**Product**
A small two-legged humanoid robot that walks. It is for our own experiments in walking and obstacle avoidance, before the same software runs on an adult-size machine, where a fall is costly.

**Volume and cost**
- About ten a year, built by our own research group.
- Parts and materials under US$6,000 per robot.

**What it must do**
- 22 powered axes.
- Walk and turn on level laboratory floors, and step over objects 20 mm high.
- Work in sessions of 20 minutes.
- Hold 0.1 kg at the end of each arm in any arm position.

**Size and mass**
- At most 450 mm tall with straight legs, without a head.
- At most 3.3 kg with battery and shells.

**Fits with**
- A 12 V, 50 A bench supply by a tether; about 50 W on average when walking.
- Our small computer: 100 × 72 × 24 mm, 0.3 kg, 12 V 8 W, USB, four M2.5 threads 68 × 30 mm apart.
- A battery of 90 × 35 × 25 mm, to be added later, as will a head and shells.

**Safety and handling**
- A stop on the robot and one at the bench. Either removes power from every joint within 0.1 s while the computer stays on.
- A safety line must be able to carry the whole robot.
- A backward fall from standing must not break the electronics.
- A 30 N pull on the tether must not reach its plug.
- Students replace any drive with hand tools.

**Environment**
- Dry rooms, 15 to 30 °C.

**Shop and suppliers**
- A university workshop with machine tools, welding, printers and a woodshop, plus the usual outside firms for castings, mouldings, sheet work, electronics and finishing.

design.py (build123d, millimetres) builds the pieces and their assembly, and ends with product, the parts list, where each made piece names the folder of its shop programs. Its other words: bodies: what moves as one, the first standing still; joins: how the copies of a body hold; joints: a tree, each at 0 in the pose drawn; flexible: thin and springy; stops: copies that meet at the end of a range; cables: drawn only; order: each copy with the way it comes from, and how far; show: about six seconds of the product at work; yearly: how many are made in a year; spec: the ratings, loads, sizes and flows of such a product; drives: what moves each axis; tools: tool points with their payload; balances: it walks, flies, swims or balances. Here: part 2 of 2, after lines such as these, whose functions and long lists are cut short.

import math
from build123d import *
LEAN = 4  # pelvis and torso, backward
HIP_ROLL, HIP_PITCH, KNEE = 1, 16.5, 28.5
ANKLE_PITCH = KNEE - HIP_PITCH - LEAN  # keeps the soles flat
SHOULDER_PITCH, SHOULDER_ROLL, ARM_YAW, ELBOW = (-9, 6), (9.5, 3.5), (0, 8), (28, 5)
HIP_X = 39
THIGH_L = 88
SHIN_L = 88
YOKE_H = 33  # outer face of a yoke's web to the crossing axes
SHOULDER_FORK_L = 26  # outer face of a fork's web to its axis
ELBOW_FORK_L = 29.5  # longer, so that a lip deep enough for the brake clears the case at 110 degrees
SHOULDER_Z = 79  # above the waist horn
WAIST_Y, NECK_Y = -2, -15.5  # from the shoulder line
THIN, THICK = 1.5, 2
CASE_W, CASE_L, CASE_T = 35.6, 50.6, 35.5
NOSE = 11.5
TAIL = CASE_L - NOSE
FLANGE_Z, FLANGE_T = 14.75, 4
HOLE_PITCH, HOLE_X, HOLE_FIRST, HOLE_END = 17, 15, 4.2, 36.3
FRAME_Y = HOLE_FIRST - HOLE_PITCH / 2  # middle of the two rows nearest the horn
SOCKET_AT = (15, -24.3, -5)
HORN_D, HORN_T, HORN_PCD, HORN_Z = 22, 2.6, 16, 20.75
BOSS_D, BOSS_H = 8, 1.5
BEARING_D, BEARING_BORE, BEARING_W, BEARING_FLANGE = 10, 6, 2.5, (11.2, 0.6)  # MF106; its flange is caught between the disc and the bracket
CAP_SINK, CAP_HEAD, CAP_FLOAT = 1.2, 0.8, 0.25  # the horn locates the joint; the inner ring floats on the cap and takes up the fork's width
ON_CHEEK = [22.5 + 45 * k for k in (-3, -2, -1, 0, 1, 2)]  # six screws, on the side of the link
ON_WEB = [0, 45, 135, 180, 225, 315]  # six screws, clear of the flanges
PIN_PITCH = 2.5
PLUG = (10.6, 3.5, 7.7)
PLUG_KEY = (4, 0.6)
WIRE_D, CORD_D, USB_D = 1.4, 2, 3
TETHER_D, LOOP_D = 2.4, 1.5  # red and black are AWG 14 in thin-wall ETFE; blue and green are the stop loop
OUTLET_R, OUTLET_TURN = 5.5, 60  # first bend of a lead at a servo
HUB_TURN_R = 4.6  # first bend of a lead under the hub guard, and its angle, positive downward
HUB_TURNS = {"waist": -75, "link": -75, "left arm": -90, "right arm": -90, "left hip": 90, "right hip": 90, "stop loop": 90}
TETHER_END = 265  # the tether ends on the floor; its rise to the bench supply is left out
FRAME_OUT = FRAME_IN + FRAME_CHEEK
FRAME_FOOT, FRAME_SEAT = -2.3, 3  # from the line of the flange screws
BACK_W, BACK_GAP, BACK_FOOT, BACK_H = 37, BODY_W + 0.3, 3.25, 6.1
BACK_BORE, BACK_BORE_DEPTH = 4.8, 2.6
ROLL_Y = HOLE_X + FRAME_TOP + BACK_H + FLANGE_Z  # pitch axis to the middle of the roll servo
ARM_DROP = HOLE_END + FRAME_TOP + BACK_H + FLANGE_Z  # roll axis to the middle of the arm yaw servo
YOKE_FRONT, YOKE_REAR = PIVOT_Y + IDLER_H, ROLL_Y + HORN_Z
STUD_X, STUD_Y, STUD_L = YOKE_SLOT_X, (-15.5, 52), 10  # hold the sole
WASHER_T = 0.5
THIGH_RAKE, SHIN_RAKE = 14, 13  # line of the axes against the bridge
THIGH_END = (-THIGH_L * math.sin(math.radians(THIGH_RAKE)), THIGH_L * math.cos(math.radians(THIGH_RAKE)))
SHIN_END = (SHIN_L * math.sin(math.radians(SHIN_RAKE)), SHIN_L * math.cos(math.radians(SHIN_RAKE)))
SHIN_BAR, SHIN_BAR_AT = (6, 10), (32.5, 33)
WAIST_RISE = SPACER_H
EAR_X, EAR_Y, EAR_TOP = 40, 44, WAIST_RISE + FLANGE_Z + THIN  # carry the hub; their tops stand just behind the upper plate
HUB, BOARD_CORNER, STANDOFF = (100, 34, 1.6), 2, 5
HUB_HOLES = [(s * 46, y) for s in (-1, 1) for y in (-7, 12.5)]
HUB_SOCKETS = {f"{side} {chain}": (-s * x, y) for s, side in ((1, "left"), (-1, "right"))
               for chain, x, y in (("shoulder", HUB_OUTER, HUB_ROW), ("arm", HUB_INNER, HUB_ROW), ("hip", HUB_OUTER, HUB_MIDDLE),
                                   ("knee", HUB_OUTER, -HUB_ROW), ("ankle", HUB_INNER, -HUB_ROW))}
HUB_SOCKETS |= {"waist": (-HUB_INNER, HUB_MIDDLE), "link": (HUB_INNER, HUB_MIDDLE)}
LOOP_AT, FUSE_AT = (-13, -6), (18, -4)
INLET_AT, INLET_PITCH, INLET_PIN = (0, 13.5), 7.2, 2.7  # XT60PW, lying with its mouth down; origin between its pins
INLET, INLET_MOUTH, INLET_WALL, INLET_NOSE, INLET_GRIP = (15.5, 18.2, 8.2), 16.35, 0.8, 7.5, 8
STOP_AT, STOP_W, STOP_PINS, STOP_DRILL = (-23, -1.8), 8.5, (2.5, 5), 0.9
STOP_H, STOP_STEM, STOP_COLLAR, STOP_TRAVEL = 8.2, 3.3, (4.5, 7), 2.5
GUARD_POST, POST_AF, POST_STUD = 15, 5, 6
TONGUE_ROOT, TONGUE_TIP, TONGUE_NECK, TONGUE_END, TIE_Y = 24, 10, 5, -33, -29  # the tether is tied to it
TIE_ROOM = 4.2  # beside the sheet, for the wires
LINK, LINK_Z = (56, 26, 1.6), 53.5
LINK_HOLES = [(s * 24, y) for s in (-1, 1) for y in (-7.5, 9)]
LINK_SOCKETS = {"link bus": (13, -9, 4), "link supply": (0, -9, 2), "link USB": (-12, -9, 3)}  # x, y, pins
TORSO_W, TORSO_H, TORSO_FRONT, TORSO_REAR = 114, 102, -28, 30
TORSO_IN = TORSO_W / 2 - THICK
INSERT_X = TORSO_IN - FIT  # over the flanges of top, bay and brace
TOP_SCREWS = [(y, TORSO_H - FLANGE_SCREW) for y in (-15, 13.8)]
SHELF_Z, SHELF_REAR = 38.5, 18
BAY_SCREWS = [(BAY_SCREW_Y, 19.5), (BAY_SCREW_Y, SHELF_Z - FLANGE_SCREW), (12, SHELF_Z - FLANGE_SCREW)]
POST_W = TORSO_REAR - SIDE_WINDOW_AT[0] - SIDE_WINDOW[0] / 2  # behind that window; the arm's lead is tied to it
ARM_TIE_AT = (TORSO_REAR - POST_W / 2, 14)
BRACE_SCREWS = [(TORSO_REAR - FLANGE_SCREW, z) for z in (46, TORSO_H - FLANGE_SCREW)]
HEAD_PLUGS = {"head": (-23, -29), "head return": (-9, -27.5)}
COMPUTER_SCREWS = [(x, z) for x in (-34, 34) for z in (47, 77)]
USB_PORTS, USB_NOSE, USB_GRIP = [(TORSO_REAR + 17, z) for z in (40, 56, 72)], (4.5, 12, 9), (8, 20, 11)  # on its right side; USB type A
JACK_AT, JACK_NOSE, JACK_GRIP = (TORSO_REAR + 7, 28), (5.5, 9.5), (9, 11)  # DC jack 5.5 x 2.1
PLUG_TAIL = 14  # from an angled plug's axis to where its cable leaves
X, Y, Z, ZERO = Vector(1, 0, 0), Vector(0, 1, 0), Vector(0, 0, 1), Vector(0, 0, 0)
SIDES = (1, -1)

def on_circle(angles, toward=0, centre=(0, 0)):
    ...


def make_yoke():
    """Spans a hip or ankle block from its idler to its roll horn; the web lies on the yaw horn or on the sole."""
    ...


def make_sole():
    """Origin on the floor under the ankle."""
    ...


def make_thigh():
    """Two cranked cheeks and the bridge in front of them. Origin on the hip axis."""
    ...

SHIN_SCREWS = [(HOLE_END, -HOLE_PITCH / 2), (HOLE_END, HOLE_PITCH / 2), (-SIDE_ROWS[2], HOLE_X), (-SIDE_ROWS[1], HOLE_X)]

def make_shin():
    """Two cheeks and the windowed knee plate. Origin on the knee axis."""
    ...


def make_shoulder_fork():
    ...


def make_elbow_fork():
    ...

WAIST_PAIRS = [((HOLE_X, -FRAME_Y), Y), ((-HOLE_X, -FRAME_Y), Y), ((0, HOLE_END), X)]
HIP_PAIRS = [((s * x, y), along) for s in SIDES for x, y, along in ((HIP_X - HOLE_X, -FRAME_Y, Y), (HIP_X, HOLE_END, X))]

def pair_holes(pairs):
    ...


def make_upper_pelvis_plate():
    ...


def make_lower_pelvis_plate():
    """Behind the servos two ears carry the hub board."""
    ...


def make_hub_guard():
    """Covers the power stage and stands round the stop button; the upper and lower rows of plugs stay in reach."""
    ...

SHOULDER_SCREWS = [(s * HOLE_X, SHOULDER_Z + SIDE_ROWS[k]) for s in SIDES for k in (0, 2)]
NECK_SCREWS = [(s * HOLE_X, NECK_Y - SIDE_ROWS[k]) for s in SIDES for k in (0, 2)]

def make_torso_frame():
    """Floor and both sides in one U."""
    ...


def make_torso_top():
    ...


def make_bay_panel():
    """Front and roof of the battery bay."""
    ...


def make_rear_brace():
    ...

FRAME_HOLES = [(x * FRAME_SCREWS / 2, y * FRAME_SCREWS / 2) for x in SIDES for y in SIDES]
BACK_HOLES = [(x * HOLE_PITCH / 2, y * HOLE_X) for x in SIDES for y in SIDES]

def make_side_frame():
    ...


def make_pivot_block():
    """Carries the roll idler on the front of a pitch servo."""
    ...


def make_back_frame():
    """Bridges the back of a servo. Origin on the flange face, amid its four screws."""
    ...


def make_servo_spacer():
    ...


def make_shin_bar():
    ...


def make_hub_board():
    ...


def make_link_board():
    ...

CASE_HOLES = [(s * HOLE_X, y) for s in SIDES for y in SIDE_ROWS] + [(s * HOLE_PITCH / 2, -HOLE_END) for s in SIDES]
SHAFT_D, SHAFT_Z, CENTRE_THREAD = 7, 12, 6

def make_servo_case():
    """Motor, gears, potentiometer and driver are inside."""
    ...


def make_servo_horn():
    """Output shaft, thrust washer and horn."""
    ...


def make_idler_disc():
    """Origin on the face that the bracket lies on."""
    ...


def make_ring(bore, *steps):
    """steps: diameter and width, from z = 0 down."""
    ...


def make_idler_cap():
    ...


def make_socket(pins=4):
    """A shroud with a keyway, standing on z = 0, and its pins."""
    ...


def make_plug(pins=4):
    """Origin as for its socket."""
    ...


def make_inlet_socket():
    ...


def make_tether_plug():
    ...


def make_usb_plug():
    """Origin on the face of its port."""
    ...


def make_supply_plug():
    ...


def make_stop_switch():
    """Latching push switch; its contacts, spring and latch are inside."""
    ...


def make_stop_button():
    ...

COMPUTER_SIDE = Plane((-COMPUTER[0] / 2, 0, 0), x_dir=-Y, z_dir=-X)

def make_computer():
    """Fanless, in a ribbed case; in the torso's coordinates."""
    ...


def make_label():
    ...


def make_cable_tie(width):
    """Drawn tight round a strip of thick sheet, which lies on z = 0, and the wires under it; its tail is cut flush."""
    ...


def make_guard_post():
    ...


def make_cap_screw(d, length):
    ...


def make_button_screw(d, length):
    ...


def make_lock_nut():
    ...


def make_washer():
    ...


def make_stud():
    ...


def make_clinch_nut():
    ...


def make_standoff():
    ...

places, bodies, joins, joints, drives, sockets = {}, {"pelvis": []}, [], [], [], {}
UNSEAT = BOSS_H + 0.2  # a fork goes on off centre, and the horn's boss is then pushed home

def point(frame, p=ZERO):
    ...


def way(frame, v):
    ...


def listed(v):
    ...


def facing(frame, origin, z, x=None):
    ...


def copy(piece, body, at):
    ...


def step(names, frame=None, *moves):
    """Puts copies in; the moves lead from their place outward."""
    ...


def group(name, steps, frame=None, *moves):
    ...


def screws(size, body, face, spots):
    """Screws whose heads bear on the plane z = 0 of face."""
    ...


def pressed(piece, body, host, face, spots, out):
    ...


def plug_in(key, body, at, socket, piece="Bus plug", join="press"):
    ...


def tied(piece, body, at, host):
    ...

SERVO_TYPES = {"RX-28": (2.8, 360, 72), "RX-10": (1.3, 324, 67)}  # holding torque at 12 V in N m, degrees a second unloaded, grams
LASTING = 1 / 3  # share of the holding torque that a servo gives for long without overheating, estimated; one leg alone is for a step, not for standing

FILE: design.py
class Servo:
    """One axis. The case sits at `at` on one body; the horn, clocked as `horn`, turns with the other."""

    def __init__(self, name, kind, case_body, at, horn_body, horn, plugs=SIDES):
        self.name, self.case_body, self.at, self.horn_body, self.horn = name, case_body, at, horn_body, horn
        self.pair = [copy(f"{kind} servo case", case_body, at), copy(f"{kind} servo horn", horn_body, horn)]
        torque, speed, _ = SERVO_TYPES[kind]
        drives.append({"joint": name, "by": self.pair, "rated": round(LASTING * torque, 2), "peak": torque, "speed": speed, "brake": False})
        seats = {s: facing(at, (s * SOCKET_AT[0], *SOCKET_AT[1:]), Z, s * Y) for s in SIDES}
        shrouds = {s: copy(f"{kind} servo socket", case_body, seats[s]) for s in SIDES}
        label = copy("Address label", case_body, facing(at, (0, NOSE, 0), Y, X))
        joins.append([label, self.pair[0], "glue"])
        self.steps = step(self.pair + list(shrouds.values())) + step(label, at, Y * 5)
        for s in plugs:
            self.steps += step(plug_in((name, s), case_body, seats[s], shrouds[s]), at, Z * 5, X * s * 10)

    def hinge(self, on, frame, axis, limits, posed=0, at=None):
        moves = self.horn_body if on == self.case_body else self.case_body
        joints.append({"name": self.name, "type": "hinge", "on": on, "moves": moves, "at": listed(at or self.at.position),
                       "axis": listed(way(frame, axis)), "range": [limit - posed for limit in limits]})

    def put(self, *moves):
        return group(self.name + " servo", self.steps, self.at, *moves)

    def centre_screw(self):
        return screws("M2.5x6", self.horn_body, self.horn * Pos(0, 0, HORN_Z + BOSS_H), [(0, 0)])

    def bolt(self, t, angles, toward=-22.5):
        """Screws a bracket of thickness t to the horn."""
        return screws("M2x4", self.horn_body, self.horn * Pos(0, 0, HORN_Z + t), on_circle(angles, toward)) + self.centre_screw()

    def idler(self, t, link, reach=HORN_Z):
        """The disc with its bearing slides in behind the far cheek, `reach` from the servo's middle. The cap's tapered nose then centres it."""
        at = facing(self.horn, -Z * reach, -Z, X)
        disc = step(copy("Idler disc", self.horn_body, at))
        disc += step([copy("Idler bearing outer ring", self.horn_body, at), copy("Idler bearing inner ring", self.case_body, at)], at, Z * 5)
        return (group(self.name + " idler", disc, link, -Z * 45) + step(copy("Idler cap", self.case_body, at), at, Z * 8)
                + step(copy("Idler screw", self.case_body, at * Pos(0, 0, CAP_FLOAT + CAP_HEAD)), at, Z * 11)
                + screws("M2x4", self.horn_body, at * Pos(0, 0, t), on_circle(ON_CHEEK, 22.5)))


def seat(frame, origin, shaft, tail):
    return facing(frame, origin, shaft, shaft.cross(tail))


def cheek_horn(frame, origin, shaft, link):
    """A horn clocked so that its six screws lie toward the link."""
    return facing(frame, origin, shaft, link) * Rot(0, 0, 22.5)


def frame_screws(body, frame):
    spots = [(s * HOLE_PITCH / 2, 0) for s in SIDES]
    return [s for w in SIDES for s in screws("M2.5x6", body, facing(frame, Y * w * FRAME_OUT, Y * w, X), spots)]


def servo_pair(body, base, held, toward, along):
    """A back frame on one servo, a side frame on that, and the other servo in the side frame."""
    back = facing(base.at, (0, FRAME_Y, -FLANGE_Z), -Z, Y)
    side = facing(held.at, toward, -way(held.at.inverse() * back, Z), along)
    return (base.put() + step(copy("Back frame", body, back), back, Z * 10)
            + screws("M2.5x8", body, back * Pos(0, 0, BACK_H - BACK_BORE_DEPTH), BACK_HOLES)
            + step(copy("Side frame", body, side), back, Z * 10)
            + screws("M2x5", body, facing(side, Z * FRAME_SEAT, -Z, X), FRAME_HOLES)
            + group(held.name + " servo", held.steps, back, Z * 15) + frame_screws(body, side))


def block(joint, side, frame, shaft, pitch_horn, link, yoke_body, yoke):
    """Hip or ankle: a pitch servo with the roll servo behind it, their tails to -z of frame."""
    body = f"{side} {joint} block"
    case = seat(frame, ZERO, shaft, -Z)
    rear = way(case.inverse() * frame, Y)
    pitch = Servo(f"{side} {joint} pitch", "RX-28", body, case, link, pitch_horn, [-round(rear.X)])  # a chain ends at its front socket
    roll = Servo(f"{side} {joint} roll", "RX-28", body, seat(frame, Y * ROLL_Y, Y, -Z), yoke_body, cheek_horn(yoke, Y * ROLL_Y, Y, Z))
    pivot = facing(frame, (0, -HOLE_X, FRAME_Y), -Y, Z)
    steps = (servo_pair(body, roll, pitch, rear * HOLE_X + Y * FRAME_Y, Y)
             + step(copy("Pivot block", body, pivot), pivot, Z * 10) + frame_screws(body, pivot))
    return pitch, roll, steps


def hang(servo, t, link, reach=HORN_Z):
    return servo.bolt(t, ON_CHEEK) + servo.idler(t, link, reach)


def leg(s, side, yaw):
    """A leg is built on the bench, and then hung in its yoke."""
    yoke = PELVIS * Pos(s * HIP_X, 0, -HORN_Z - YOKE_H)
    hip = yoke * Rot(0, -s * HIP_ROLL, 0)
    thigh = hip * Rot(-HIP_PITCH - THIGH_RAKE, 0, 0)
    knee_at = Vector(0, -THIGH_END[0], -THIGH_END[1])
    shin = thigh * Pos(knee_at) * Rot(THIGH_RAKE + KNEE + SHIN_RAKE, 0, 0)
    ankle_at = Vector(0, -SHIN_END[0], -SHIN_END[1])
    ankle = shin * Pos(ankle_at) * Rot(-SHIN_RAKE - ANKLE_PITCH, 0, 0)
    foot = ankle * Rot(0, s * HIP_ROLL, 0)
    foot_yoke, sole, upturned = foot * Rot(0, 180, 0), foot * Pos(0, 0, -YOKE_H - THIN), ankle * Rot(0, 180, 0)
    yoke_body, thigh_body, shin_body, foot_body = (f"{side} {link}" for link in ("hip yoke", "thigh", "shin", "foot"))

    yoke_steps = step(copy("Yoke", yoke_body, yoke), yoke, -Z * 10) + yaw.bolt(THICK, ON_WEB, 0)
    hip_pitch, hip_roll, steps = block("hip", side, hip, s * X, cheek_horn(thigh, ZERO, s * X, -Z), thigh_body, yoke_body, yoke)
    steps += step(copy("Thigh", thigh_body, thigh), thigh, X * s * UNSEAT, -Z * 70) + hang(hip_pitch, THICK, hip)

    knee = Servo(f"{side} knee", "RX-28", shin_body, seat(shin, ZERO, -s * X, -Y), thigh_body, cheek_horn(thigh, knee_at, -s * X, Z - Y))
    made = step(copy("Shin", shin_body, shin)) + group(knee.name + " servo", knee.steps, shin, Z * 45)
    made += step(copy("Shin bar", shin_body, shin * Pos(0, -SHIN_BAR_AT[0], -SHIN_BAR_AT[1])), shin, -Y * 20)
    for w in SIDES:
        for a, b, out in ((*SHIN_SCREWS[:2], Z * 30), (*SHIN_SCREWS[2:], Y * 50)):
            first, second = Vector(w * FLANGE_Z, -a[0], -a[1]), Vector(w * FLANGE_Z, -b[0], -b[1])
            made += step(copy("Servo spacer", shin_body, facing(shin, (first + second) / 2, w * X, second - first)), shin, out)
        cheek = facing(shin, X * w * (HORN_Z + THICK), w * X, -Y)
        made += screws("M2.5x12", shin_body, cheek, [(v, w * u) for v, u in SHIN_SCREWS])
        made += screws("M2.5x6", shin_body, cheek, [(SHIN_BAR_AT[0], w * SHIN_BAR_AT[1])])
    steps += group(f"{side} shin", made, shin, X * s * UNSEAT, -Z * 50) + hang(knee, THICK, shin * Rot(90, 0, 0))

    ankle_pitch, ankle_roll, made = block("ankle", side, upturned, X, cheek_horn(shin, ankle_at, -X, Z), shin_body, foot_body, foot_yoke)
    steps += group(f"{side} ankle block", made, ankle, X * UNSEAT, -Z * 70) + hang(ankle_pitch, THICK, ankle)
    plate, studs = copy("Sole", foot_body, sole), [(w * STUD_X, y) for w in SIDES for y in STUD_Y]
    made = step(plate) + pressed("Sole stud", foot_body, plate, sole, studs, -Z * 12) + step(copy("Yoke", foot_body, foot_yoke), sole, Z * 10)
    for piece, z in (("Sole washer", THIN + THICK), ("Sole nut", THIN + THICK + WASHER_T)):
        made += step([copy(piece, foot_body, sole * Pos(*p, z)) for p in studs], sole, Z * 8)
    steps += group(f"{side} foot", made, foot, Y * UNSEAT, -Z * 40) + hang(ankle_roll, THICK, foot * Rot(0, 90 * s, 0), ROLL_Y + YOKE_FRONT)
    steps = yoke_steps + group(f"{side} leg", steps, yoke, -Y * UNSEAT, -Z * 60)
    steps += hang(hip_roll, THICK, yoke * Rot(0, -90 * s, 0), ROLL_Y + YOKE_FRONT)

    yaw.hinge("pelvis", yoke, s * Z, (-45, 45))
    hip_roll.hinge(yoke_body, yoke, -s * Y, (-30, 30), HIP_ROLL, hip.position)
    hip_pitch.hinge(hip_pitch.case_body, hip, -X, (-30, 120), HIP_PITCH)
    knee.hinge(thigh_body, thigh, X, (0, 130), KNEE)
    ankle_pitch.hinge(shin_body, shin, -X, (-60, 60), ANKLE_PITCH)
    ankle_roll.hinge(ankle_roll.case_body, ankle, s * Y, (-30, 30), HIP_ROLL, ankle.position)
    frames.update({yoke_body: yoke, hip_pitch.case_body: hip, thigh_body: thigh, shin_body: shin, ankle_roll.case_body: ankle, foot_body: foot})
    return steps


def arm(s, side, k):
    fork_body, upper_body, elbow_body, forearm_body = (f"{side} {link}" for link in ("shoulder fork", "upper arm", "elbow fork", "forearm"))
    case_at = Vector(s * (TORSO_IN - FLANGE_Z), 0, SHOULDER_Z)
    swung = TORSO * Pos(case_at) * Rot(-SHOULDER_PITCH[k], 0, 0)
    shoulder = swung * Pos(s * (HORN_Z + SHOULDER_FORK_L), 0, 0)
    upper = shoulder * Rot(0, -s * SHOULDER_ROLL[k], 0)
    yaw_at = Vector(0, FRAME_Y, -ARM_DROP)
    turned = upper * Pos(yaw_at) * Rot(0, 0, s * ARM_YAW[k])
    elbow_frame = turned * Pos(0, 0, -HORN_Z - ELBOW_FORK_L)
    forearm = elbow_frame * Rot(-ELBOW[k], 0, 0)
    shoulder_fork, elbow_fork = facing(shoulder, ZERO, -s * X, -s * Z), elbow_frame * Rot(0, 0, 90)

    pitch = Servo(f"{side} shoulder pitch", "RX-10", "torso", seat(TORSO, case_at, s * X, -Z), fork_body, facing(swung, ZERO, s * X, Y))
    roll = Servo(f"{side} shoulder roll", "RX-10", upper_body, seat(upper, ZERO, -Y, -Z), fork_body, cheek_horn(shoulder, ZERO, -Y, -s * X), [-s])
    yaw = Servo(f"{side} arm yaw", "RX-10", upper_body, seat(upper, yaw_at, -Z, Y), elbow_body, facing(turned, ZERO, -Z, X))
    elbow = Servo(f"{side} elbow", "RX-10", forearm_body, seat(forearm, ZERO, -X, -Z), elbow_body, cheek_horn(elbow_frame, ZERO, -X, Z), [-s])

    inside = pitch.put(-Z * 10, -X * s * 70)
    inside += screws("M2.5x6", "torso", facing(TORSO, X * s * TORSO_W / 2, s * X, s * Y), SHOULDER_SCREWS)
    made = servo_pair(upper_body, yaw, roll, -Y * HOLE_END, X)
    made += step(copy("Elbow fork", elbow_body, elbow_fork), elbow_fork, -Z * 10) + yaw.bolt(THIN, ON_WEB, 0)
    made += group(elbow.name + " servo", elbow.steps, elbow_fork, -Y * UNSEAT, -Z * 40) + hang(elbow, THIN, elbow_fork)
    outside = step(copy("Shoulder fork", fork_body, shoulder_fork), shoulder_fork, -Z * 10) + pitch.bolt(THIN, ON_WEB, 0)
    outside += group(f"{side} arm", made, shoulder_fork, -Y * UNSEAT, -Z * 50) + hang(roll, THIN, shoulder_fork)

    pitch.hinge("torso", TORSO, -X, (-150, 150), SHOULDER_PITCH[k])
    roll.hinge(fork_body, shoulder, -s * Y, (0, 140), SHOULDER_ROLL[k])
    yaw.hinge(upper_body, upper, s * Z, (-90, 90), ARM_YAW[k])
    elbow.hinge(elbow_body, elbow_frame, -X, (0, 110), ELBOW[k])
    frames.update({fork_body: shoulder, upper_body: upper, elbow_body: elbow_frame, forearm_body: forearm})
    return inside, outside


def spacers(pairs, z):
    return step([copy("Servo spacer", "pelvis", facing(PELVIS, (*middle, z), Z, along)) for middle, along in pairs], PELVIS, Z * 10)


def clinched(piece, spots):
    """A folded torso piece with its nuts, and the screws that hold it between the sides."""
    name = copy(piece, "torso", TORSO)
    made, fixed = step(name), []
    for s in SIDES:
        made += pressed("Clinch nut", "torso", name, facing(TORSO, X * s * (INSERT_X - THIN), -s * X, Y), [(y, -s * z) for y, z in spots], Z * 3)
        fixed += screws("M2.5x6", "torso", facing(TORSO, X * s * TORSO_W / 2, s * X, Y), [(y, s * z) for y, z in spots])
    return made, fixed


# The left sole stands on the floor, its ankle over y = 0.
STANCE = (Rot(-LEAN, 0, 0) * Pos(HIP_X, 0, -HORN_Z - YOKE_H) * Rot(0, -HIP_ROLL, 0) * Rot(-HIP_PITCH, 0, 0)
          * Pos(0, 0, -THIGH_L) * Rot(KNEE, 0, 0) * Pos(0, 0, -SHIN_L)).position
PELVIS = Pos(0, -STANCE.Y, YOKE_H + THIN - STANCE.Z) * Rot(-LEAN, 0, 0)
TORSO = PELVIS * Pos(0, -WAIST_Y, WAIST_RISE + HORN_Z)
HUB_FACE = facing(PELVIS, Y * (EAR_Y - THIN + STANDOFF + HUB[2]), Y, -X)
GUARD = HUB_FACE * Pos(0, 0, GUARD_POST)
LINK_FACE = facing(TORSO, (0, TORSO_REAR - STANDOFF - LINK[2], LINK_Z), -Y, X)
frames = {"pelvis": PELVIS, "torso": TORSO}
NAMED_SIDES = [(1, "left"), (-1, "right")]

# Pelvis and hub
lower_plate = copy("Lower pelvis plate", "pelvis", PELVIS)
order = step(lower_plate) + pressed("Standoff", "pelvis", lower_plate, HUB_FACE * Pos(0, 0, -STANDOFF - HUB[2]), HUB_HOLES, -Z * 7)
waist = Servo("waist", "RX-28", "pelvis", seat(PELVIS, Z * WAIST_RISE, Z, Y), "torso", facing(PELVIS, Z * WAIST_RISE, Z, Y))
waist.hinge("pelvis", PELVIS, Z, (-45, 45))
hip_yaws = [Servo(f"{side} hip yaw", "RX-28", "pelvis", seat(PELVIS, X * s * HIP_X, -Z, Y), f"{side} hip yoke", facing(PELVIS, X * s * HIP_X, -Z, Y), [s])
            for s, side in NAMED_SIDES]
below, above = facing(PELVIS, -Z * (FLANGE_Z + THIN), -Z, -X), facing(PELVIS, Z * (WAIST_RISE + FLANGE_Z + THIN), Z, X)
order += spacers(WAIST_PAIRS, -FLANGE_Z) + waist.put(Z * 45) + screws("M2.5x12", "pelvis", below, pair_holes(WAIST_PAIRS))
order += hip_yaws[0].put(-Z * 45) + hip_yaws[1].put(-Z * 45) + screws("M2.5x6", "pelvis", below, pair_holes(HIP_PAIRS))
order += spacers(HIP_PAIRS, FLANGE_Z) + step(copy("Upper pelvis plate", "pelvis", PELVIS), PELVIS, Z * 20)
order += screws("M2.5x6", "pelvis", above, pair_holes(WAIST_PAIRS)) + screws("M2.5x12", "pelvis", above, pair_holes(HIP_PAIRS))
hub = copy("Hub board", "pelvis", HUB_FACE * Pos(0, 0, -HUB[2]))
hub_sockets = {key: copy("Hub socket", "pelvis", HUB_FACE * Pos(*p)) for key, p in HUB_SOCKETS.items()}
inlet, loop = copy("Inlet socket", "pelvis", HUB_FACE * Pos(*INLET_AT)), copy("Two-pole socket", "pelvis", HUB_FACE * Pos(*LOOP_AT))
on_hub = [*hub_sockets.values(), inlet, loop, copy("Stop switch", "pelvis", HUB_FACE * Pos(*STOP_AT))]
joins += [[name, hub, "solder"] for name in on_hub]
stop = [on_hub[-1], copy("Stop button", "stop button", HUB_FACE * Pos(*STOP_AT))]
joints.append({"name": "stop button", "type": "slide", "on": "pelvis", "moves": "stop button", "at": listed(point(HUB_FACE, STOP_AT)),
               "axis": listed(way(HUB_FACE, -Z)), "range": [0, STOP_TRAVEL], "holds_by": stop})  # it rests only out, or latched 1.5 in
order += group("hub", step(hub) + step(on_hub[:-1], HUB_FACE, Z * 6) + step(stop, HUB_FACE, Z * 6), HUB_FACE, Z * 10)
order += step([copy("Guard post", "pelvis", HUB_FACE * Pos(*p)) for p in HUB_HOLES], HUB_FACE, Z * 10)
order += step([*[plug_in(key, "pelvis", HUB_FACE * Pos(*p), hub_sockets[key]) for key, p in HUB_SOCKETS.items()],
               plug_in("stop loop", "pelvis", HUB_FACE * Pos(*LOOP_AT), loop, "Two-pole plug")], HUB_FACE, Z * 12)
order += step(plug_in("tether", "pelvis", HUB_FACE * Pos(*INLET_AT), inlet, "Tether plug"), HUB_FACE, -Y * 10)
sockets["tether"] = ("pelvis", facing(HUB_FACE * Pos(*INLET_AT), (0, -INLET_MOUTH - INLET_GRIP, INLET[2] / 2), -Y, X), INLET_PITCH)
guard = copy("Hub guard", "pelvis", GUARD)
order += step(guard, GUARD, Z * 10) + step([copy("Guard screw", "pelvis", GUARD * Pos(*p, THICK)) for p in HUB_HOLES], GUARD, Z * 7)
order += tied("Cable tie", "pelvis", GUARD * Pos(0, TIE_Y), guard)

# Legs
for (s, side), hip_yaw in zip(NAMED_SIDES, hip_yaws):
    order += leg(s, side, hip_yaw)

# Torso, neck and arms; this build has no head, forearm shells or battery
order += step(copy("Torso frame", "torso", TORSO), TORSO, Z * 10) + waist.bolt(THICK, ON_WEB, 0)
arms = [arm(s, side, k) for k, (s, side) in enumerate(NAMED_SIDES)]
made, fixed = clinched("Bay panel", BAY_SCREWS)
order += arms[0][0] + arms[1][0] + group("bay", made, TORSO, -Y * 55) + fixed
neck = Servo("neck", "RX-10", "torso", seat(TORSO, (0, NECK_Y, TORSO_H - THIN - FLANGE_Z), Z, Y), "neck horn",
             facing(TORSO, (0, NECK_Y, TORSO_H - THIN - FLANGE_Z), Z, Y), [-1])
neck.hinge("torso", TORSO, Z, (-90, 90))
made, fixed = clinched("Torso top", TOP_SCREWS)
made += neck.put(-Z * 20) + screws("M2.5x6", "torso", TORSO * Pos(0, 0, TORSO_H), NECK_SCREWS) + neck.centre_screw()
order += group("top", made, TORSO, Z * 45) + fixed
made, fixed = clinched("Rear brace", BRACE_SCREWS)
made += pressed("Standoff", "torso", "Rear brace-1", LINK_FACE * Pos(0, 0, -STANDOFF - LINK[2]), LINK_HOLES, -Z * 7)
link = copy("Link board", "torso", LINK_FACE * Pos(0, 0, -LINK[2]))
POLES = {2: ("Two-pole socket", "Two-pole plug"), 3: ("Three-pole socket", "Three-pole plug"), 4: ("Hub socket", "Bus plug")}
on_link = {key: copy(POLES[n][0], "torso", LINK_FACE * Pos(x, y)) for key, (x, y, n) in LINK_SOCKETS.items()}
joins += [[name, link, "solder"] for name in on_link.values()]
made += group("link", step(link) + step(list(on_link.values()), LINK_FACE, Z * 6), LINK_FACE, Z * 10) + screws("M2.5x6", "torso", LINK_FACE, LINK_HOLES)
made += step([plug_in(key, "torso", LINK_FACE * Pos(x, y), on_link[key], POLES[n][1]) for key, (x, y, n) in LINK_SOCKETS.items()], LINK_FACE, Z * 10)
computer = copy("Computer", "torso", TORSO)
made += step(computer, TORSO, Y * 10) + screws("M2.5x6", "torso", facing(TORSO, Y * (TORSO_REAR - THIN), -Y, X), COMPUTER_SCREWS)
order += group("back", made, TORSO, Y * 30) + fixed
for piece, (y, z), height in (("USB plug", USB_PORTS[0], USB_GRIP[2]), ("Supply plug", JACK_AT, JACK_GRIP[1])):
    at = TORSO * Location(COMPUTER_SIDE) * Pos(-y, z)
    order += step(plug_in(piece, "torso", at, computer, piece), at, Z * 12)
    sockets[piece] = ("torso", facing(at, (0, -PLUG_TAIL, height / 2), -Y, X), WIRE_D)
order += arms[0][1] + arms[1][1]
for s in SIDES:
    order += tied("Arm tie", "torso", facing(TORSO, (s * TORSO_W / 2, *ARM_TIE_AT), -s * X, Y), "Torso frame-1")

# The head's lead lies unplugged in the chest; the tether trails behind the feet.
for key, (x, y) in HEAD_PLUGS.items():
    at = facing(TORSO, (x, y, SHELF_Z + (PLUG[1] + PLUG_KEY[1]) / 2), Y, -X)
    order += step(plug_in(key, "torso", at, "Bay panel-1", join="rests"), TORSO, Z, -Y * 15)
for key, pitch in (("bench supply", INLET_PITCH), ("bench stop", PIN_PITCH)):
    sockets[key] = ("pelvis", facing(Location(), (0, TETHER_END, TETHER_D), -Y, -X), pitch)


# Leads

BLACK, POWER, COLOURED = ["black"] * 4, ["black", "red"], ["black", "red", "blue", "green"]
BUNCHED = [(-0.93, 0), (0, 0.54), (0, -0.54), (0.93, 0)]  # four wires close together, in diameters
PAIRED = [(-0.52, 0), (0.52, 0)]


def via(body, *spots, s=1):
    """Points in a body's frame, mirrored if s is -1; a fourth number lets the wires hang apart by that much."""
    return [(body, point(frames[body], (s * x, y, z)), None, *(apart or [0])) for x, y, z, *apart in spots]


def outlet(key, sense):
    """The wires leave a plug side by side; they bend at once to clear a servo's flange or the hub guard."""
    body, at, pitch = sockets[key]
    stops = [(body, at.position, way(at, Z * sense), pitch)]
    if isinstance(key, tuple) or key in HUB_TURNS:
        r, angle = (HUB_TURN_R, HUB_TURNS[key]) if key in HUB_TURNS else (OUTLET_R, OUTLET_TURN)
        turn = math.radians(angle)
        bent = Vector(0, math.cos(turn) - 1, math.sin(turn)) * math.copysign(r, turn)
        stops.append((body, point(at, bent), way(at, (Z * math.cos(turn) - Y * math.sin(turn)) * sense), pitch))
    return stops[::sense]


def headings(stops):
    """The direction at each stop: the one given, or that of a circle through it and its neighbours."""
    runs = [b[1] - a[1] for a, b in zip(stops, stops[1:])]
    return [given or (u * v.length / u.length + v * u.length / v.length).normalized()
            for (_, _, given, _), u, v in zip(stops, [runs[0], *runs], [*runs, runs[-1]])]


def lead(start, end, route, colours=BLACK, d=WIRE_D, bunch=BUNCHED):
    """Wires from plug to plug, pin to pin."""
    first, last = outlet(start, 1), outlet(end, -1)
    stops = first + route + last
    ahead, across = headings(stops), [way(sockets[start][1], X)]
    for heading in ahead[1:]:
        across.append((across[-1] - heading * across[-1].dot(heading)).normalized())
    row = way(sockets[end][1], X)
    twist = math.atan2(across[-1].cross(row).dot(ahead[-1]), across[-1].dot(row))
    wires = [[] for _ in colours]
    for k, ((body, p, _, apart), heading, side) in enumerate(zip(stops, ahead, across)):
        turn = twist * min(max((k + 1 - len(first)) / (len(route) + 1), 0), 1)
        side = side * math.cos(turn) + heading.cross(side) * math.sin(turn)
        for n, wire in enumerate(wires):
            u, v = ((n - (len(wires) - 1) / 2) * apart, 0) if apart else (bunch[n][0] * d, bunch[n][1] * d)
            wire.append([body, listed(p + side * u + heading.cross(side) * v), listed(heading)])
    return [{"d": d, "finish": f"{colour} plastic", "through": wire} for colour, wire in zip(colours, wires)]


def strands(start, end, *groups):
    """A lead whose wires have parted: each group is a number of wires and their route."""
    routes = [route for count, route in groups for _ in range(count)]
    return [lead(start, end, route)[n] for n, route in enumerate(routes)]


def cord(route, d=CORD_D, colour="white"):
    through = [[body, listed(p), listed(heading)] for (body, p, *_), heading in zip(route, headings(route))]
    return [{"d": d, "finish": f"{colour} plastic", "through": through}]


def arm_tie(s):
    return [("torso", point(TORSO, (s * (TORSO_W + TIE_ROOM) / 2, *ARM_TIE_AT)), way(TORSO, -Z), 0)]


# Hub to waist, neck, link board, shoulders, hips and knees, and link board to computer
# A raised thigh draws the knee and ankle leads round the tail of the hip roll servo; their slack stands in bows behind the hips
cables = lead("waist", ("waist", -1), via("pelvis", (19, 66, 19), (14, 67, 26), (9, 52, 25), (21, 44, 18), (25, 36, 19)))
cables += lead(("waist", 1), ("neck", -1),
               via("pelvis", (-24, 32, 18), (-19, 46, 18), (-8, 48, 27))
               + via("torso", (4, 29, 8), (13, 21, 21), (31, 22, 38), (32, 21, 64), (31, 19, 85), (28, 13, 94)))
cables += lead("link", "link bus", via("pelvis", (-19, 68, 20), (-10, 68, 32), (-5, 56, 34)) + via("torso", (-4, 30, 7), (5, 14, 17), (10, 5, 37)))
cables += lead("link supply", "Supply plug", via("torso", (-8, 5, 38), (-12, 9, 20), (-28, 25, 5), (-42, 33, 4), (-53, 37, 8)), POWER, bunch=PAIRED)
cables += cord(outlet("link USB", 1) + via("torso", (-15, 3, 29), (-18, 16, 15), (-16, 34, 5), (-36, 46, 4), (-52, 47, 9))
               + outlet("USB plug", -1), USB_D, "black")
for s, side in NAMED_SIDES:
    cables += lead(f"{side} arm", (f"{side} shoulder pitch", s),
                   via("pelvis", (26, 66, 31), (39, 57, 34), (30, 46, 34), s=s) + via("torso", (17, 32, 9), (27, 22, 14), (48, 24, 36), (48, 26, 41), s=s))
    cables += lead(f"{side} hip", (f"{side} hip roll", s),
                   via("pelvis", (29, 60, -10), (28, 66, -19), (20, 77, -30), (21, 83, -52), s=s) + via(f"{side} hip block", (-30, 64, -30), s=s))
    cables += lead((f"{side} hip roll", -s), (f"{side} hip yaw", s),
                   via(f"{side} hip block", (28, 59, -22), (33, 65, -19), (33, 70, 5), s=s) + via("pelvis", (71, 55, -26), (70, 31, -17), s=s))
    cables += lead(f"{side} knee", (f"{side} knee", -s),
                   via("pelvis", (36, 84, -14), (33, 116, -36), (29, 116, -78), (28, 71, -103), s=s)
                   + via(f"{side} shin", (-8, 28, -15), (-12, 2, -33), (-14, -17, -33), s=s))
    cables += lead((f"{side} ankle roll", -1), (f"{side} ankle pitch", -1),
                   via(f"{side} ankle block", (-27, 52, 29), (-22, 37, 42), (-6, 20, 39), (-2, 0, 37), (-3, -23, 38), (-9, -26, 34)))

# Legs: the slack is looped between the cheeks of the thighs
cables += strands(("left hip pitch", -1), ("left knee", 1),
                  (3, via("left thigh", (18, -14, -39), (14, -6, -53), (-1, -5, -54, 2), (-2, -12, -39, 3), (-6, -16, -30, 3), (-19, -2, -40, 2.5),
                          (-8, -2, -64), (-5, -9, -75))),
                  (1, via("left thigh", (19, -13, -41), (25, -16, -49), (15, -21, -63), (-3, -23, -57), (-11, -15, -42), (-12, -7, -42),
                          (-6, 0, -67), (-10, -8, -77))))
cables += lead(("right hip pitch", 1), ("right knee", -1),
               via("right thigh", (-15, -14, -39), (-18, -8, -52), (-10, -3, -61), (0, -2, -56), (5, -9, -41), (12, -6, -37), (17, -1, -61),
                   (14, -14, -76)))
cables += lead("left ankle", ("left ankle roll", 1),
               via("pelvis", (21, 84, -17), (17, 126, -38), (12, 126, -84), (11, 74, -104), (20, 61, -134))
               + via("left ankle block", (16, 76, 79), (33, 92, 58), (42, 101, 23), (38, 86, 3), (32, 55, 13)), COLOURED)
cables += lead("right ankle", ("right ankle roll", 1),
               via("pelvis", (-21, 84, -17), (-17, 112, -35), (-12, 112, -70), (-9, 76, -86))
               + via("right thigh", (30, 29, -37), (18, 16, -45), (3, 7, -55), (-7, 12, -63))
               + via("right ankle block", (9, 40, 83), (32, 57, 45), (28, 56, 31)))

# Arms: loops beside the torso, in the chest and at the elbows
# The lead to the arm yaw servo is tied outside the side window and has its slack behind the arm
cables += strands("left shoulder", ("left shoulder roll", -1),
                  (1, via("pelvis", (43, 72, 12), (64, 73, -6), (71, 32, -8))
                      + via("torso", (68, 8, 8), (68, -18, 32), (69, -42, 40), (68, -50, 33), (66, -33, 17), (64, -21, 29))),
                  (3, via("pelvis", (42, 73, 11), (63, 70, -6), (64, 24, -16))
                      + via("torso", (63, -14, -2), (62, -34, 17), (62, -34, 34), (63, -23, 46))))
cables += lead("right shoulder", ("right shoulder roll", 1),
               via("pelvis", (-45, 73, 11), (-59, 69, -1), (-67, 26, -12))
               + via("torso", (-63, -12, -40), (-62, -28, -17), (-61, -30, 19), (-61, -25, 46)))
cables += lead(("left shoulder pitch", -1), ("left arm yaw", -1),
               via("torso", (48, -26, 47), (39, -24, 43), (21, -23, 44, 1.6), (4, -20, 53, 1.6), (21, -25, 71), (51, -26, 92), (34, 1, 97),
                   (26, 16, 97), (39, 22, 76), (39, 24, 41), (44, 13, 29), (55, 11, 25))
               + arm_tie(1) + via("torso", (60, 29, -8), (66, 53, -34), (80, 74, -27), (81, 76, 2), (72, 53, 11), (67, 36, 3)))
cables += lead(("right shoulder pitch", 1), ("right arm yaw", -1),
               via("torso", (-51, -33, 49, 2), (-26, -32, 48, 2.5), (-18, -23, 57, 3), (-27, -23, 70, 2.5), (-44, -23, 86), (-50, -3, 98),
                   (-46, 13, 96), (-39, 22, 75), (-40, 23, 42), (-44, 14, 26), (-57, 13, 25))
               + arm_tie(-1) + via("torso", (-61, 28, -8), (-68, 47, -32), (-88, 88, -20), (-116, 68, -8), (-125, 31, 2), (-124, 15, -2)))
cables += lead(("left arm yaw", 1), ("left elbow", -1),
               via("left upper arm", (25, 16, -80, 2.2), (22, 20, -114, 2.2)) + via("left forearm", (12, 39, -11), (-9, 36, -19), (-13, 29, -22)))
cables += strands(("right arm yaw", 1), ("right elbow", 1),
                  (1, via("right upper arm", (27, 26, -90))
                      + via("right forearm", (6, 31, -20), (-9, -4, -52), (-7, -22, -58), (-7, -36, -42), (-11, -27, -29))),
                  (1, via("right upper arm", (27, 26, -91))
                      + via("right forearm", (8, 34, -20), (-2, 10, -53), (-2, -5, -58), (-5, -21, -45), (-11, -24, -30))),
                  (1, via("right upper arm", (27, 19, -87)) + via("right forearm", (25, 13, -9), (26, -3, -18), (23, -20, -22), (11, -30, -21))),
                  (1, via("right upper arm", (25, 17, -75), (22, -17, -75), (6, -26, -84)) + via("right forearm", (-4, -23, -2), (-7, -25, -11))))

# The head's lead, the tether and the two lifting cords; the cords' knots are left out
cables += lead("head", "head return", via("torso", (-23, -9, 41), (-16, 6, 45), (-5, -5, 42)))
hanging = [("pelvis", point(GUARD, (0, y, -TETHER_D / 2)), way(GUARD, -Y), 0) for y in (TIE_Y - 0.5, TONGUE_END)]
hanging += via("pelvis", (0, 66, -70), (1, 57, -129), (5, 69, -174), (5, 130, -211), (4, 193, -233))
cables += lead("tether", "bench supply", hanging, POWER[::-1], TETHER_D, PAIRED)  # black on the XT60's bevelled minus side
cables += lead("stop loop", "bench stop", via("pelvis", (7, 61, -20)) + hanging, COLOURED[2:], LOOP_D, [(u, -1.35) for u, _ in PAIRED])
cables += cord(via("torso", (-19, 31, 113), (-23, 10, 108), (-24, -4, 101), (-31, -12, 98), (-37, -14, 100), (-43, -9, 110), (-38, 6, 113),
                   (-28, 14, 109), (-25, 11, 97), (-32, 2, 97), (-36, -2, 102)))
cables += cord(via("torso", (21, 11, 112), (31, 3, 108), (38, -5, 102), (34, -12, 93), (22, -9, 98), (29, -6, 108), (39, -2, 100), (33, 4, 93),
                   (25, 8, 99), (28, 10, 107), (38, 13, 111)))



def footing(side, ahead, lift=0, out=0, turn=0):
    """Joint angles that carry an ankle ahead of and above its place, with the sole level."""
    thigh, shin = math.radians(LEAN + HIP_PITCH), math.radians(LEAN + HIP_PITCH - KNEE)
    forward, down = THIGH_L * math.sin(thigh) + SHIN_L * math.sin(shin) + ahead, THIGH_L * math.cos(thigh) + SHIN_L * math.cos(shin) - lift
    forward += down * math.sin(math.radians(out)) * math.tan(math.radians(turn))  # a turned leg sways backward as well as outward
    knee = 2 * math.degrees(math.acos(math.hypot(forward, down) / (THIGH_L + SHIN_L)))
    hip = math.degrees(math.atan2(forward, down)) + knee / 2 - LEAN
    angles = {"hip yaw": turn, "hip roll": out, "hip pitch": hip - HIP_PITCH, "knee": knee - KNEE,
              "ankle pitch": knee - hip - LEAN - ANKLE_PITCH, "ankle roll": out}
    return {f"{side} {joint}": round(angle, 1) for joint, angle in angles.items()}


def arm_pose(side, pitch=0, roll=0, yaw=0, elbow=0):
    return {f"{side} shoulder pitch": pitch, f"{side} shoulder roll": roll, f"{side} arm yaw": yaw, f"{side} elbow": elbow}


STEP_LIFT, ARMS_OUT = 30, 10
SWAY, HITCH = 12, 1.5  # the weight is over the standing sole before the other foot lifts; the standing hip then rolls back by what its servo gives
STEPS = [(5, -40, 0), (5, -40, 8), (-15, -15, 0)]  # where the swinging and the standing ankle then are, and how far both feet are turned out
moves, ahead, turned = [], {"left": 0, "right": 0}, 0
for k, (landing, trailing, turn) in enumerate(STEPS):
    (s, swinging), (_, standing) = NAMED_SIDES[k % 2], NAMED_SIDES[1 - k % 2]
    middle, half, hitched = (landing + trailing) / 2, (turned + turn) / 2, {f"{standing} hip roll": HITCH - SWAY}
    moves.append((footing(swinging, ahead[swinging], 0, SWAY, turned) | footing(standing, ahead[standing], 0, -SWAY, turned) | {"waist": 0}
                  | arm_pose(swinging, 0, ARMS_OUT, 0, 25) | arm_pose(standing, 0, ARMS_OUT, 0, 25), 0.8 if k else 0.6))
    moves.append((footing(swinging, middle, STEP_LIFT, SWAY, half) | footing(standing, middle, 0, -SWAY, half) | hitched, 0.35))
    moves.append((footing(swinging, landing, 0, SWAY, turn) | footing(standing, trailing, 0, -SWAY, turn) | hitched | {"waist": 8 * s}
                  | arm_pose(swinging, -15, ARMS_OUT, 0, 15) | arm_pose(standing, 20, ARMS_OUT, -10, 40), 0.35))
    ahead, turned = {swinging: landing, standing: trailing}, turn
moves.append((footing("left", 0) | footing("right", 0), 0.6))
moves.append((arm_pose("right", 0, 100, 65, 25) | arm_pose("left", 5, 14, -25, 45) | {"waist": 18, "neck": -45}, 0.9))
moves += [({"right elbow": elbow, "neck": neck}, 0.35) for elbow, neck in ((80, -15), (20, 15), (80, 45))]
moves.append((arm_pose("right") | arm_pose("left") | {"waist": 0, "neck": 0}, 0.9))

if __name__ == "__main__":
    def copies(piece, shape):
        return [at * shape for at in places[piece]]

    case, horn, socket = make_servo_case(), make_servo_horn(), make_socket()
    assembly = Compound(children=[
        *copies("Lower pelvis plate", make_lower_pelvis_plate()),  # Lower pelvis plate
        *copies("Upper pelvis plate", make_upper_pelvis_plate()),  # Upper pelvis plate
        *copies("Torso frame", make_torso_frame()),  # Torso frame
        *copies("Torso top", make_torso_top()),  # Torso top
        *copies("Bay panel", make_bay_panel()),  # Bay panel
        *copies("Rear brace", make_rear_brace()),  # Rear brace
        *copies("Hub guard", make_hub_guard()),  # Hub guard
        *copies("Yoke", make_yoke()),  # Yoke
        *copies("Thigh", make_thigh()),  # Thigh
        *copies("Shin", make_shin()),  # Shin
        *copies("Sole", make_sole()),  # Sole
        *copies("Shoulder fork", make_shoulder_fork()),  # Shoulder fork
        *copies("Elbow fork", make_elbow_fork()),  # Elbow fork
        *copies("Side frame", make_side_frame()),  # Side frame
        *copies("Back frame", make_back_frame()),  # Back frame
        *copies("Pivot block", make_pivot_block()),  # Pivot block
        *copies("Servo spacer", make_servo_spacer()),  # Servo spacer
        *copies("Shin bar", make_shin_bar()),  # Shin bar
        *copies("Hub board", make_hub_board()),  # Hub board
        *copies("Link board", make_link_board()),  # Link board
        *copies("RX-28 servo case", case),  # RX-28 servo case
        *copies("RX-28 servo horn", horn),  # RX-28 servo horn
        *copies("RX-28 servo socket", socket),  # RX-28 servo socket
        *copies("RX-10 servo case", case),  # RX-10 servo case
        *copies("RX-10 servo horn", horn),  # RX-10 servo horn
        *copies("RX-10 servo socket", socket),  # RX-10 servo socket
        *copies("Address label", make_label()),  # Address label
        *copies("Idler disc", make_idler_disc()),  # Idler disc
        *copies("Idler bearing outer ring", make_ring(8.04, (BEARING_D, BEARING_W), BEARING_FLANGE)),  # Idler bearing outer ring
        *copies("Idler bearing inner ring", make_ring(BEARING_BORE, (8, BEARING_W))),  # Idler bearing inner ring
        *copies("Idler cap", make_idler_cap()),  # Idler cap
        *copies("Idler screw", make_button_screw(3, 10)),  # Idler screw
        *copies("Computer", make_computer()),  # Computer
        *copies("USB plug", make_usb_plug()),  # USB plug
        *copies("Supply plug", make_supply_plug()),  # Supply plug
        *copies("Hub socket", socket),  # Hub socket
        *copies("Two-pole socket", make_socket(2)),  # Two-pole socket
        *copies("Three-pole socket", make_socket(3)),  # Three-pole socket
        *copies("Inlet socket", make_inlet_socket()),  # Inlet socket
        *copies("Stop switch", make_stop_switch()),  # Stop switch
        *copies("Stop button", make_stop_button()),  # Stop button
        *copies("Bus plug", make_plug()),  # Bus plug
        *copies("Two-pole plug", make_plug(2)),  # Two-pole plug
        *copies("Three-pole plug", make_plug(3)),  # Three-pole plug
        *copies("Tether plug", make_tether_plug()),  # Tether plug
        *copies("Guard post", make_guard_post()),  # Guard post
        *copies("Guard screw", make_button_screw(2.5, 6)),  # Guard screw
        *copies("Screw M2x4", make_cap_screw(2, 4)),  # Screw M2x4
        *copies("Screw M2x5", make_cap_screw(2, 5)),  # Screw M2x5
        *copies("Screw M2.5x6", make_cap_screw(2.5, 6)),  # Screw M2.5x6
        *copies("Screw M2.5x8", make_cap_screw(2.5, 8)),  # Screw M2.5x8
        *copies("Screw M2.5x12", make_cap_screw(2.5, 12)),  # Screw M2.5x12
        *copies("Clinch nut", make_clinch_nut()),  # Clinch nut
        *copies("Standoff", make_standoff()),  # Standoff
        *copies("Sole stud", make_stud()),  # Sole stud
        *copies("Sole washer", make_washer()),  # Sole washer
        *copies("Sole nut", make_lock_nut()),  # Sole nut
        *copies("Cable tie", make_cable_tie(TONGUE_NECK)),  # Cable tie
        *copies("Arm tie", make_cable_tie(POST_W)),  # Arm tie
    ])


def shop_made(names, material):
    return {name: {"folder": name.lower().replace(" ", "_"), "material": material, "finish": "aluminium"} for name in names}


def tapped(d, start, end):
    return {"male": False, "d": d, "pitch": {2: 0.4, 2.5: 0.45, 3: 0.5}[d], "from": listed(start), "to": listed(end)}


def servo_pieces(kind, rating):
    torque, _, grams = SERVO_TYPES[kind]
    unit = f"Dynamixel {kind} smart servo 12 V, {rating}, 193:1 metal gears, {torque} N m, potentiometer encoder, RS-485"
    nuts = [tapped(2.5, (x, y, s * FLANGE_Z), (x, y, s * (FLANGE_Z - FLANGE_T))) for s in SIDES for x, y in CASE_HOLES]
    pivot = tapped(3, Z * (CAP_SINK - CASE_T / 2), Z * (CAP_SINK + CENTRE_THREAD + 1 - CASE_T / 2))
    ring = [tapped(2, (*p, HORN_Z), (*p, HORN_Z - HORN_T)) for p in on_circle(range(0, 360, 45))]
    centre = tapped(2.5, Z * (HORN_Z + BOSS_H), Z * (HORN_Z + BOSS_H - CENTRE_THREAD - 1))
    return {f"{kind} servo case": {"bought": unit, "finish": "black plastic", "grams": grams - 4.6, "threads": [*nuts, pivot]},
            f"{kind} servo horn": {"bought": unit, "material": "aluminium", "finish": "aluminium", "grams": 4, "threads": [*ring, centre]},
            f"{kind} servo socket": {"bought": unit, "finish": "white plastic", "grams": 0.3}}


STOP = "PCB latching push switch 8.5 x 8.5, self-locking, round cap, 2 poles, 50 V 0.5 A"
IDLER_BEARING = "flanged ball bearing MF106, 6 x 10 x 2.5"

product = {
    "name": "Humanoid walking robot",
    "yearly": 10,
    "pieces": {
        **shop_made(["Lower pelvis plate", "Upper pelvis plate", "Torso frame", "Torso top", "Bay panel", "Rear brace", "Hub guard",
                     "Yoke", "Thigh", "Shin", "Sole", "Shoulder fork", "Elbow fork"], "aluminium 5052-H32"),
        **shop_made(["Side frame", "Back frame", "Pivot block", "Servo spacer", "Shin bar"], "aluminium 6061-T6"),
        "Hub board": {"folder": "hub_board", "material": "FR4", "finish": "green"},
        "Link board": {"folder": "link_board", "material": "FR4", "finish": "black"},
        **servo_pieces("RX-28", "1.9 A at most"),
        **servo_pieces("RX-10", "0.8 A at most"),
        "Address label": {"bought": "self-adhesive paper label 23 x 14", "material": "paper", "finish": "white paint", "grams": 0.04},
        "Idler disc": {"bought": "Dynamixel HN07 idler disc", "material": "aluminium", "finish": "aluminium", "grams": 1.9,
                       "threads": [tapped(2, (*p, 0), (*p, -HORN_T)) for p in on_circle(range(0, 360, 45))]},
        "Idler bearing outer ring": {"bought": IDLER_BEARING, "material": "bearing steel", "finish": "steel", "grams": 0.45},
        "Idler bearing inner ring": {"bought": IDLER_BEARING, "material": "bearing steel", "finish": "steel", "grams": 0.25},
        "Idler cap": {"bought": "Dynamixel HN07 idler cap", "material": "aluminium", "finish": "aluminium", "grams": 0.3},
        "Idler screw": {"bought": "ISO7380 M3x10, dry thread lock", "finish": "stainless steel"},
        "Computer": {"bought": "compact fanless PC, 1.6 GHz, 12 V 8 W, DC jack, 3 USB ports", "material": "aluminium", "finish": "black paint", "grams": 300,
                     "threads": [tapped(2.5, (x, TORSO_REAR, z), (x, TORSO_REAR + 6, z)) for x, z in COMPUTER_SCREWS]},
        "USB plug": {"bought": "USB plug, USB-A, angled, moulded on a 3 mm cable", "finish": "black plastic", "grams": 4},
        "Supply plug": {"bought": "DC plug 5.5 x 2.1, angled, moulded, 3 A", "finish": "black plastic", "grams": 3},
        "Hub socket": {"bought": "Molex SPOX 5267 socket, 4 pins, 3 A", "finish": "white plastic", "grams": 0.3},
        **{POLES[n][0]: {"bought": f"Molex SPOX 5267 socket, {n} pins, 3 A", "finish": "white plastic", "grams": 0.2} for n in (2, 3)},
        **{POLES[n][1]: {"bought": f"Molex SPOX 5264 plug, {n} poles, 3 A", "finish": "white plastic", "grams": 0.3} for n in (2, 3)},
        "Inlet socket": {"bought": "Amass XT60PW-M socket, 2 pins, 30 A, 60 A peak", "finish": "black plastic", "grams": 4},
        "Stop switch": {"bought": STOP, "finish": "grey plastic", "grams": 1},
        "Stop button": {"bought": STOP, "finish": "red plastic", "grams": 0.25},
        "Bus plug": {"bought": "Molex SPOX 5264 plug, 4 poles, 3 A", "finish": "white plastic", "grams": 0.4},
        "Tether plug": {"bought": "Amass XT60-F plug, 2 poles, 30 A, 60 A peak", "finish": "black plastic", "grams": 3.5},
        "Guard post": {"bought": f"male-female hexagon standoff M2.5 x {GUARD_POST} + {POST_STUD}, {POST_AF} across flats, brass", "material": "brass",
                       "finish": "brass", "grams": 2.7,
                       "threads": [tapped(2.5, Z * GUARD_POST, Z * (GUARD_POST - POST_STUD)), tapped(2.5, -Z * 0.7, -Z * POST_STUD) | {"male": True}]},
        "Guard screw": {"bought": "ISO7380 M2.5x6, dry thread lock", "finish": "stainless steel"},
        **{f"Screw {size}": {"bought": f"ISO4762 {size}, dry thread lock", "finish": "stainless steel"}  # a liquid would craze the cases
           for size in ("M2x4", "M2x5", "M2.5x6", "M2.5x8", "M2.5x12")},
        "Clinch nut": {"bought": "CLINCH M2.5"},
        "Standoff": {"bought": "STANDOFF M2.5x5"},
        "Sole stud": {"bought": f"STUD M3x{STUD_L}"},
        "Sole washer": {"bought": "ISO7089 M3", "finish": "stainless steel"},
        "Sole nut": {"bought": "ISO10511 M3", "finish": "stainless steel"},
        **{name: {"bought": "cable tie 2.5 x 100, nylon, 80 N", "material": "PA6", "finish": "black plastic", "grams": 0.2, "flexible": True}
           for name in ("Cable tie", "Arm tie")},
    },
    "bodies": bodies,
    "joins": joins,
    # Ranges are limits stored in the servos. Within them leg can meet leg and ankle meet hip, which the gait avoids,
    # and a hanging arm can meet the pelvis, so the computer rolls the arms out by 12 degrees before it turns the waist past 20.
    "joints": joints,
    "stops": [{"joint": "stop button", "at": at, "between": stop} for at in (0, STOP_TRAVEL)],
    "drives": drives,
    "tools": [{"on": f"RX-10 servo case-{n}", "at": listed(point(frames[f"{side} forearm"], -Z * TAIL)), "payload_kg": 0.1}  # a forearm shell, estimated
              for n, side in ((4, "left"), (8, "right"))],
    "balances": True,  # it walks; the gyro and accelerometer on the link board give the computer the torso's tilt
    # Rails. Stalled at 12 V an RX-28 takes 1.3 A (1.9 A is at 18 V) and an RX-10 0.8 A: 24.1 A for all 22, about 3.5 A walking.
    #   +12V: bench supply 12 V 50 A, by the tether's red and black wires to the hub's XT60, a 25 A blade fuse, the reverse-blocking MOSFET Q2 and a TVS.
    #   VSERVO: 12 V, 24.1 A at most, from +12V through the MOSFET Q1, which ramps it up in 4 ms, to eleven bus sockets.
    #   Computer: 12 V 0.7 A from +12V by the hub's "link" socket, behind a diode and a hold-up capacitor on the link board.
    #   +3V3: 60 mA from a regulator on the link board, for its USB to RS-485 controller, gyro and accelerometer.
    # Stop: Q1 conducts only while the stop loop is closed. It runs through the stop button on the hub and the tether's blue and green wires to the
    # operator's twist-release mushroom button, which stands by the bench supply and is left out with it. Either button or a broken wire cuts all
    # 22 servos in 35 ms; the computer stays on, finds the bus silent, and leaves the servos limp until the operator starts them again.
    # Each servo has its own H-bridge, controller and potentiometer encoder. There are no brakes and no fans.
    # Every bus lead is ground, 12 V, D+ and D- (RS-485, 1 Mbaud) on 3 A plugs; each chain is fed at one end, behind its own 2.6 A resettable fuse.
    #   hub "link": link board, and from there the computer's DC jack and USB port
    #   hub "waist": waist, neck (2.1 A)
    #   hub "hip", each side: hip roll, hip yaw (2.6 A)
    #   hub "knee", each side: knee, hip pitch (2.6 A)
    #   hub "ankle", each side: ankle roll, ankle pitch (2.6 A)
    #   hub "arm", each side: shoulder pitch, arm yaw, elbow (2.4 A)
    #   hub "shoulder", each side: shoulder roll (0.8 A)
    "cables": cables,
    "order": order,
    "show": [{"move": move, "seconds": seconds} for move, seconds in moves],
    "spec": {"grams": 2900,
             "volts": 12, "watts": 50},
}
